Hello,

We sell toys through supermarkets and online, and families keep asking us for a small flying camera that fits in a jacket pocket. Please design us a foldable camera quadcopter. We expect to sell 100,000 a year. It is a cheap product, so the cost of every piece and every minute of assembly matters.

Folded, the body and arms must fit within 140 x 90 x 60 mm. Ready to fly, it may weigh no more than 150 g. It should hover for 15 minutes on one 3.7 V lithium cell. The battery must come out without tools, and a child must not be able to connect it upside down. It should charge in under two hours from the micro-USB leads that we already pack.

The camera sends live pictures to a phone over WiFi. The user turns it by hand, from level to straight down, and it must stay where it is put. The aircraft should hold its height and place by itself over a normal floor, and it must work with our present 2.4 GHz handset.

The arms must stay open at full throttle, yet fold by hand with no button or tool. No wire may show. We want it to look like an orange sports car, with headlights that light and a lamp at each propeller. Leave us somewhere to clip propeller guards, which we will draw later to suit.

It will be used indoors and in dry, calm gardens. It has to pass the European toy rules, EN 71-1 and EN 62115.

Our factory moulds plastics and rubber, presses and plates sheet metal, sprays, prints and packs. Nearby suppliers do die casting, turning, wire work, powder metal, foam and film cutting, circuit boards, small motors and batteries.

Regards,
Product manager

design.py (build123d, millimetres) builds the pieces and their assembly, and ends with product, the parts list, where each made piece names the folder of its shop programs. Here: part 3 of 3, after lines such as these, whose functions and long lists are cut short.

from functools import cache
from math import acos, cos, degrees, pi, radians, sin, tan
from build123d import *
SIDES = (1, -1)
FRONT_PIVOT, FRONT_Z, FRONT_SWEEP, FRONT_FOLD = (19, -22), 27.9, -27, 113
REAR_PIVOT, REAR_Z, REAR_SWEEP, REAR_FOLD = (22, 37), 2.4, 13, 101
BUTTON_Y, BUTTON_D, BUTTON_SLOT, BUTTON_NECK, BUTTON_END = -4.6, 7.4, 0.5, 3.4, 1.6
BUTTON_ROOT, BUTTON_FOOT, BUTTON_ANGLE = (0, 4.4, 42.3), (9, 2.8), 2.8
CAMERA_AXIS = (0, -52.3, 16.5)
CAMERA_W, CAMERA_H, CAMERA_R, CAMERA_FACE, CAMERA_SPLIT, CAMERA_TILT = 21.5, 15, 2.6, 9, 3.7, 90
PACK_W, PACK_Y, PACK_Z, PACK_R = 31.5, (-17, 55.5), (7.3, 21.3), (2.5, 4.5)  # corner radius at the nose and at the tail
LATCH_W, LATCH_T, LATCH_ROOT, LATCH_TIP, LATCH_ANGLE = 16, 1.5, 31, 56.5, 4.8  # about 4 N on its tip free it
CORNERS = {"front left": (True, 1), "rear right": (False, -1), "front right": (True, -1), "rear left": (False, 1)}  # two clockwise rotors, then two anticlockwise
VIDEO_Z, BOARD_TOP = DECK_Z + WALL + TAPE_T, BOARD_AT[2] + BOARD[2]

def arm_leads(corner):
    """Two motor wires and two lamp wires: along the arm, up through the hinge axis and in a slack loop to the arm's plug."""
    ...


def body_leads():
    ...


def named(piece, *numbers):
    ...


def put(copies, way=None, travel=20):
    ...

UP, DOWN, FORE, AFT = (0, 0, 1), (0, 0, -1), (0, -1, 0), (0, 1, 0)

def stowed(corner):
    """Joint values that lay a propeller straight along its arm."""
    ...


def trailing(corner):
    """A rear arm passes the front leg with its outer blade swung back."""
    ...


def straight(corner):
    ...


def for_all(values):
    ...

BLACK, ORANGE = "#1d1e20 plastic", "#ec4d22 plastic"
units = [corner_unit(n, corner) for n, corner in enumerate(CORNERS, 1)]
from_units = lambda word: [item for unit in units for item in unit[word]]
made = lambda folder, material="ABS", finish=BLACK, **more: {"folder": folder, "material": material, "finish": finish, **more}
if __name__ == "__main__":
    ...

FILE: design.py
    motor = lambda turn, finish, grams: {"bought": f"coreless brushed motor 816 {turn}, 8 x 16, 3.7 V, 2 A lasting and 3.7 A peak, 65000 rpm free, with knurled shaft and suppression capacitor", "material": "steel", "finish": finish, "grams": grams}
    camera = lambda what: {"bought": f"camera module 8 x 8 on a black ribbon, {what}", "material": "plastic", "finish": "black plastic", "grams": 0.4}
    folds = lambda front, share: {f"{corner} fold": share * (FRONT_FOLD if front else REAR_FOLD) for corner, (ahead, _) in CORNERS.items() if ahead == front}
    spun = lambda turns: for_all(lambda corner: {f"{corner} rotor": stowed(corner)[f"{corner} rotor"] + 360 * turns})

    product = {
        "name": "Folding camera quadcopter",
        "yearly": 100000,
        "balances": True,
        "pieces": {
            "Chassis": made("chassis"),
            "Belly cover": made("belly_cover"),
            "Top shell": made("top_shell", finish=ORANGE),
            "Power button": made("power_button", finish=ORANGE),
            "Rear window": made("rear_window", finish="#34353a plastic"),
            "Left headlight lens": made("left_headlight", "acrylic", "#c9cbcc plastic"),
            "Right headlight lens": made("right_headlight", "acrylic", "#c9cbcc plastic"),
            "Nose grille": made("grille"),
            "Left camera cheek": made("left_cheek"),
            "Right camera cheek": made("right_cheek"),
            "Camera back": made("camera_back"),
            "Camera front": made("camera_front"),
            "Camera faceplate": made("faceplate", "PC", "#2b2c2f plastic"),
            "Arm A": made("arm_a"),
            "Arm B": made("arm_b"),
            "Front left arm cover": made("front_left_cover"),
            "Front right arm cover": made("front_right_cover"),
            "Rear left arm cover": made("rear_left_cover"),
            "Rear right arm cover": made("rear_right_cover"),
            "Pinion": made("pinion", "PA6", "white plastic"),
            "Crown gear": made("crown_gear", "acetal (POM)", "white plastic"),
            "Rotor shaft": made("rotor_shaft", "stainless steel 304", "stainless steel"),
            "Bush": made("bush", "sintered bronze", "bronze"),
            "Pod ring": made("pod_ring", "PC", "clear"),
            "Propeller hub": made("hub", "PC", "clear"),
            "Hub cap": made("hub_cap", "PC", "clear"),
            "Propeller blade CW": made("blade_cw", "PP", "#e4e5e7 plastic"),
            "Propeller blade CCW": made("blade_ccw", "PP", "#e4e5e7 plastic"),
            "Battery case": made("battery_case"),
            "Battery lid": made("battery_lid"),
            "Battery contact": made("contact", "phosphor bronze", "nickel", flexible=True),
            "Flight board": made("flight_board", "FR4", "#1c3f8f plastic"),
            "Charge board": made("charge_board", "FR4", "#1d6b35 plastic"),
            "Barometer foam": made("barometer_foam", "foam", "black foam"),
            "Foam tape": made("tape", "foam", "white foam"),
            "Motor pad": made("motor_pad", "rubber", "black rubber"),
            "Motor CW": motor("CW", "nickel", 3.5),
            "Motor shaft CW": motor("CW", "steel", 0.1),
            "Motor CCW": motor("CCW", "nickel", 3.5),
            "Motor shaft CCW": motor("CCW", "steel", 0.1),
            "Battery cell": {"bought": "lithium-polymer battery 3.7 V 1.6 Ah 15 C, 902860, 9 x 28 x 60, with protection circuit (trips at 20 A) and 100k thermistor",
                             "material": "aluminium", "finish": "aluminium", "grams": 31},
            "WiFi video board": {"bought": "WiFi FPV video module 3.7 V 0.8 W, two camera inputs", "material": "FR4", "finish": "#1d6b35 plastic", "grams": 2.5},
            "WiFi aerial": {"bought": "self-adhesive strip antenna 2.4 GHz, 25 x 2.6", "material": "copper", "finish": "black plastic", "grams": 0.1},
            "Front camera": camera("720p, 108 degrees"),
            "Downward camera": camera("VGA, for optical positioning"),
            "Headlight LED": {"bought": "LED 3", "finish": "clear"},
            "Pod LED": {"bought": "1.8 mm lamp LED, white, 3 V 10 mA", "material": "plastic", "finish": "clear", "grams": 0.03},
            "Tilt friction ring": {"bought": "ORING 3x1"},
            **{name: {"bought": "TAPPING 1.4x4"} for name in ("Hub screw", "Board screw", "Contact screw")},
            **{name: {"bought": "TAPPING 1.4x6"} for name in ("Arm screw", "Grille screw", "Camera screw")},
            "Body screw": {"bought": "TAPPING 1.7x6"},
            "Tail screw": {"bought": "TAPPING 1.7x14"},
        },
        "bodies": {
            "body": ["Chassis-1"],
            "camera": ["Camera back-1", "Camera front-1", "Camera faceplate-1", "Front camera-1", "Camera screw-1", *named("Tilt friction ring", 1, 2)],
            "battery": ["Battery case-1", "Battery lid-1", "Battery cell-1", "Foam tape-2", "Charge board-1"],
            **{name: copies for unit in units for name, copies in unit["bodies"].items()},
        },
        "joins": [
            *[[piece, "Top shell-1", "glue"] for piece in ("Power button-1", "Rear window-1", "Left headlight lens-1", "Right headlight lens-1")],
            *[[piece, "Chassis-1", "glue"] for piece in (*named("Headlight LED", 1, 2), "Foam tape-1", "WiFi aerial-1")],
            ["Barometer foam-1", "Rear window-1", "glue"], ["WiFi video board-1", "Foam tape-1", "glue"], ["Downward camera-1", "Belly cover-1", "glue"],
            ["Camera faceplate-1", "Camera front-1", "glue"], ["Front camera-1", "Camera front-1", "glue"],
            # The lid is welded ultrasonically; the ridge that melts is not drawn
            ["Battery lid-1", "Battery case-1", "weld"], ["Foam tape-2", "Battery case-1", "glue"], ["Battery cell-1", "Foam tape-2", "glue"],
            *from_units("joins"),
        ],
        "joints": [
            *from_units("joints"),
            # The right ring and cheek hold and stop the camera just as the left ones do
            {"name": "camera tilt", "type": "hinge", "on": "body", "moves": "camera", "at": CAMERA_AXIS, "axis": [1, 0, 0], "range": [0, CAMERA_TILT],
             "holds_by": ["Tilt friction ring-1", "Left camera cheek-1"]},
            {"name": "battery", "type": "slide", "on": "body", "moves": "battery", "at": [0, PACK_Y[1], sum(PACK_Z) / 2], "axis": AFT, "range": [0, 70],
             "comes_out": True, "after": {"battery latch": LATCH_ANGLE}, "holds_by": ["Battery lid-1", "Chassis-1"]},
        ],
        "limbs": [
            # The stem meets the switch at 1.3 degrees and clicks it at 2.1; the switch is drawn rigid
            {"name": "power button", "of": "Power button-1", "box": [[-BUTTON_D, BUTTON_Y - BUTTON_D, BOARD_TOP], [BUTTON_D, BUTTON_ROOT[1], 50]],
             "at": BUTTON_ROOT, "axis": [1, 0, 0], "range": [0, BUTTON_ANGLE]},
            {"name": "battery latch", "of": "Battery lid-1", "box": [[-LATCH_W / 2 - 0.4, LATCH_ROOT, PACK_Z[1] - LATCH_T - 0.3], [LATCH_W / 2 + 0.4, LATCH_TIP + 1, PACK_Z[1] + 2]],
             "at": [0, LATCH_ROOT, PACK_Z[1] - LATCH_T / 2], "axis": [-1, 0, 0], "range": [0, LATCH_ANGLE]},
            *from_units("limbs"),
        ],
        "followers": from_units("followers"),
        "stops": [*from_units("stops"), *[{"joint": "camera tilt", "at": end, "between": ["Camera back-1", "Left camera cheek-1"]} for end in (0, CAMERA_TILT)],
                  {"joint": "battery", "at": 0, "between": ["Battery case-1", "Chassis-1"]}],
        "couples": from_units("couples"),
        "drives": from_units("drives"),
        "bends": [[contact, "Charge board-1"] for contact in named("Battery contact", 1, 2)],
        # VBAT: the cell, 3.0 to 4.2 V, 5 A in hover and 15.5 A peak, through the charge board's lands, the contacts and two 20 AWG wires to J1 of the flight board.
        # Motors: 1.2 A each in hover and 3.7 A at most from VBAT, switched low-side by Q1 to Q4, on ways 1 and 2 of the arms' plugs J4 to J7, through the hinges.
        # The controller reads each motor's current on the shunts R27 to R30, limits it, and stops all four when a rotor is blocked.
        # VSW: VBAT behind Q5, which the power button turns on and the controller holds, 0.4 A: video board on J2 (with the serial line), regulator, lamps.
        # Lamps: the pod LEDs on ways 3 and 4 of the arms' plugs and the headlights on J8, 7 mA each, switched by Q7.
        # +3V0: U5, 40 mA: controller, inertial sensor, barometer and radio, all on the board. The cameras hang on the video board's two ribbons.
        # VBUS: the pack's micro-USB socket, 5 V 1.5 A: its charger, which reads the cell's thermistor on a third lead.
        # The power button and the handset's stop command act through the controller, which takes the gate drive off all four motors;
        # without it the gates are pulled low. Coreless motors have no brake and no encoder.
        "cables": [*[wire for corner in CORNERS for wire in arm_leads(corner)], *body_leads()],

        "order": [
            *from_units("order"),
            {"group": "camera pod", "steps": [
                put("Camera front-1"), put("Front camera-1", AFT), put("Camera back-1", AFT), put("Camera screw-1", AFT), put("Camera faceplate-1", FORE),
                *[put(piece, (side, 0, 0)) for side, ring, cheek in zip(SIDES, named("Tilt friction ring", 1, 2), ("Left camera cheek-1", "Right camera cheek-1")) for piece in (ring, cheek)]]},
            {"group": "chassis", "steps": [
                put("Chassis-1"), put("Nose grille-1", FORE), put(named("Grille screw", 1, 2), AFT, 12),
                put("Foam tape-1", UP), put("WiFi video board-1", UP), put("WiFi aerial-1", UP), put(named("Headlight LED", 1, 2), UP)]},
            {"group": "shell", "steps": [put("Top shell-1"), put("Rear window-1", DOWN, 30), put("Barometer foam-1", DOWN, 30), put("Power button-1", DOWN, 30),
                                         put(["Left headlight lens-1", "Right headlight lens-1"], DOWN, 30)]},
            {"group": "battery", "steps": [put("Battery case-1"), put("Foam tape-2", UP), put(["Charge board-1", "Battery cell-1"], UP), put("Battery lid-1", UP)]},
            put("Belly cover-1"), put("Downward camera-1", UP), put("@camera pod", UP, 30), put("@rear left arm", UP, 30), put("@rear right arm", UP, 30),
            put("@chassis", UP, 40), put(named("Body screw", 1, 2), DOWN), put("@front left arm", UP, 50), put("@front right arm", UP, 50),
            # The contacts come soldered to the board by their leads, which let it stand aside while they are screwed down. Once the board is fast,
            # each arm's crimped ends, threaded through its bearing, are clipped into their plug, and all six plugs go on from above or from the board's ends.
            put(named("Battery contact", 1, 2), UP, 30), put(named("Contact screw", 1, 2), UP), put("Flight board-1", UP, 30), put(named("Board screw", 1, 2, 3, 4), UP),
            put("@shell", UP, 45), put(named("Body screw", 3, 4), DOWN, 40), put(named("Tail screw", 1, 2), DOWN), put("@battery", AFT, 75),
        ],
        "show": [
            {"move": {**for_all(straight), **spun(0)}, "light": True, "seconds": 0.5},
            {"move": {**spun(3), "camera tilt": CAMERA_TILT}, "seconds": 1.3, "steady": True},
            {"move": {**spun(6), "camera tilt": 0}, "seconds": 1.3, "steady": True},
            {"move": {**folds(False, 0.4), **for_all(trailing)}, "light": False, "seconds": 0.4},
            {"move": folds(False, 1), "seconds": 0.5},
            {"move": for_all(straight), "seconds": 0.3},
            {"move": folds(True, 1), "seconds": 0.8},
            {"move": folds(True, 0), "seconds": 0.6},
            {"move": for_all(trailing), "seconds": 0.2},
            {"move": folds(False, 0), "seconds": 0.6},
        ],
        "spec": {"grams": 120, "volts": 3.7, "watts": 18, "run_hours": 0.25, "use": "toy", "rpm": 9400},
    }
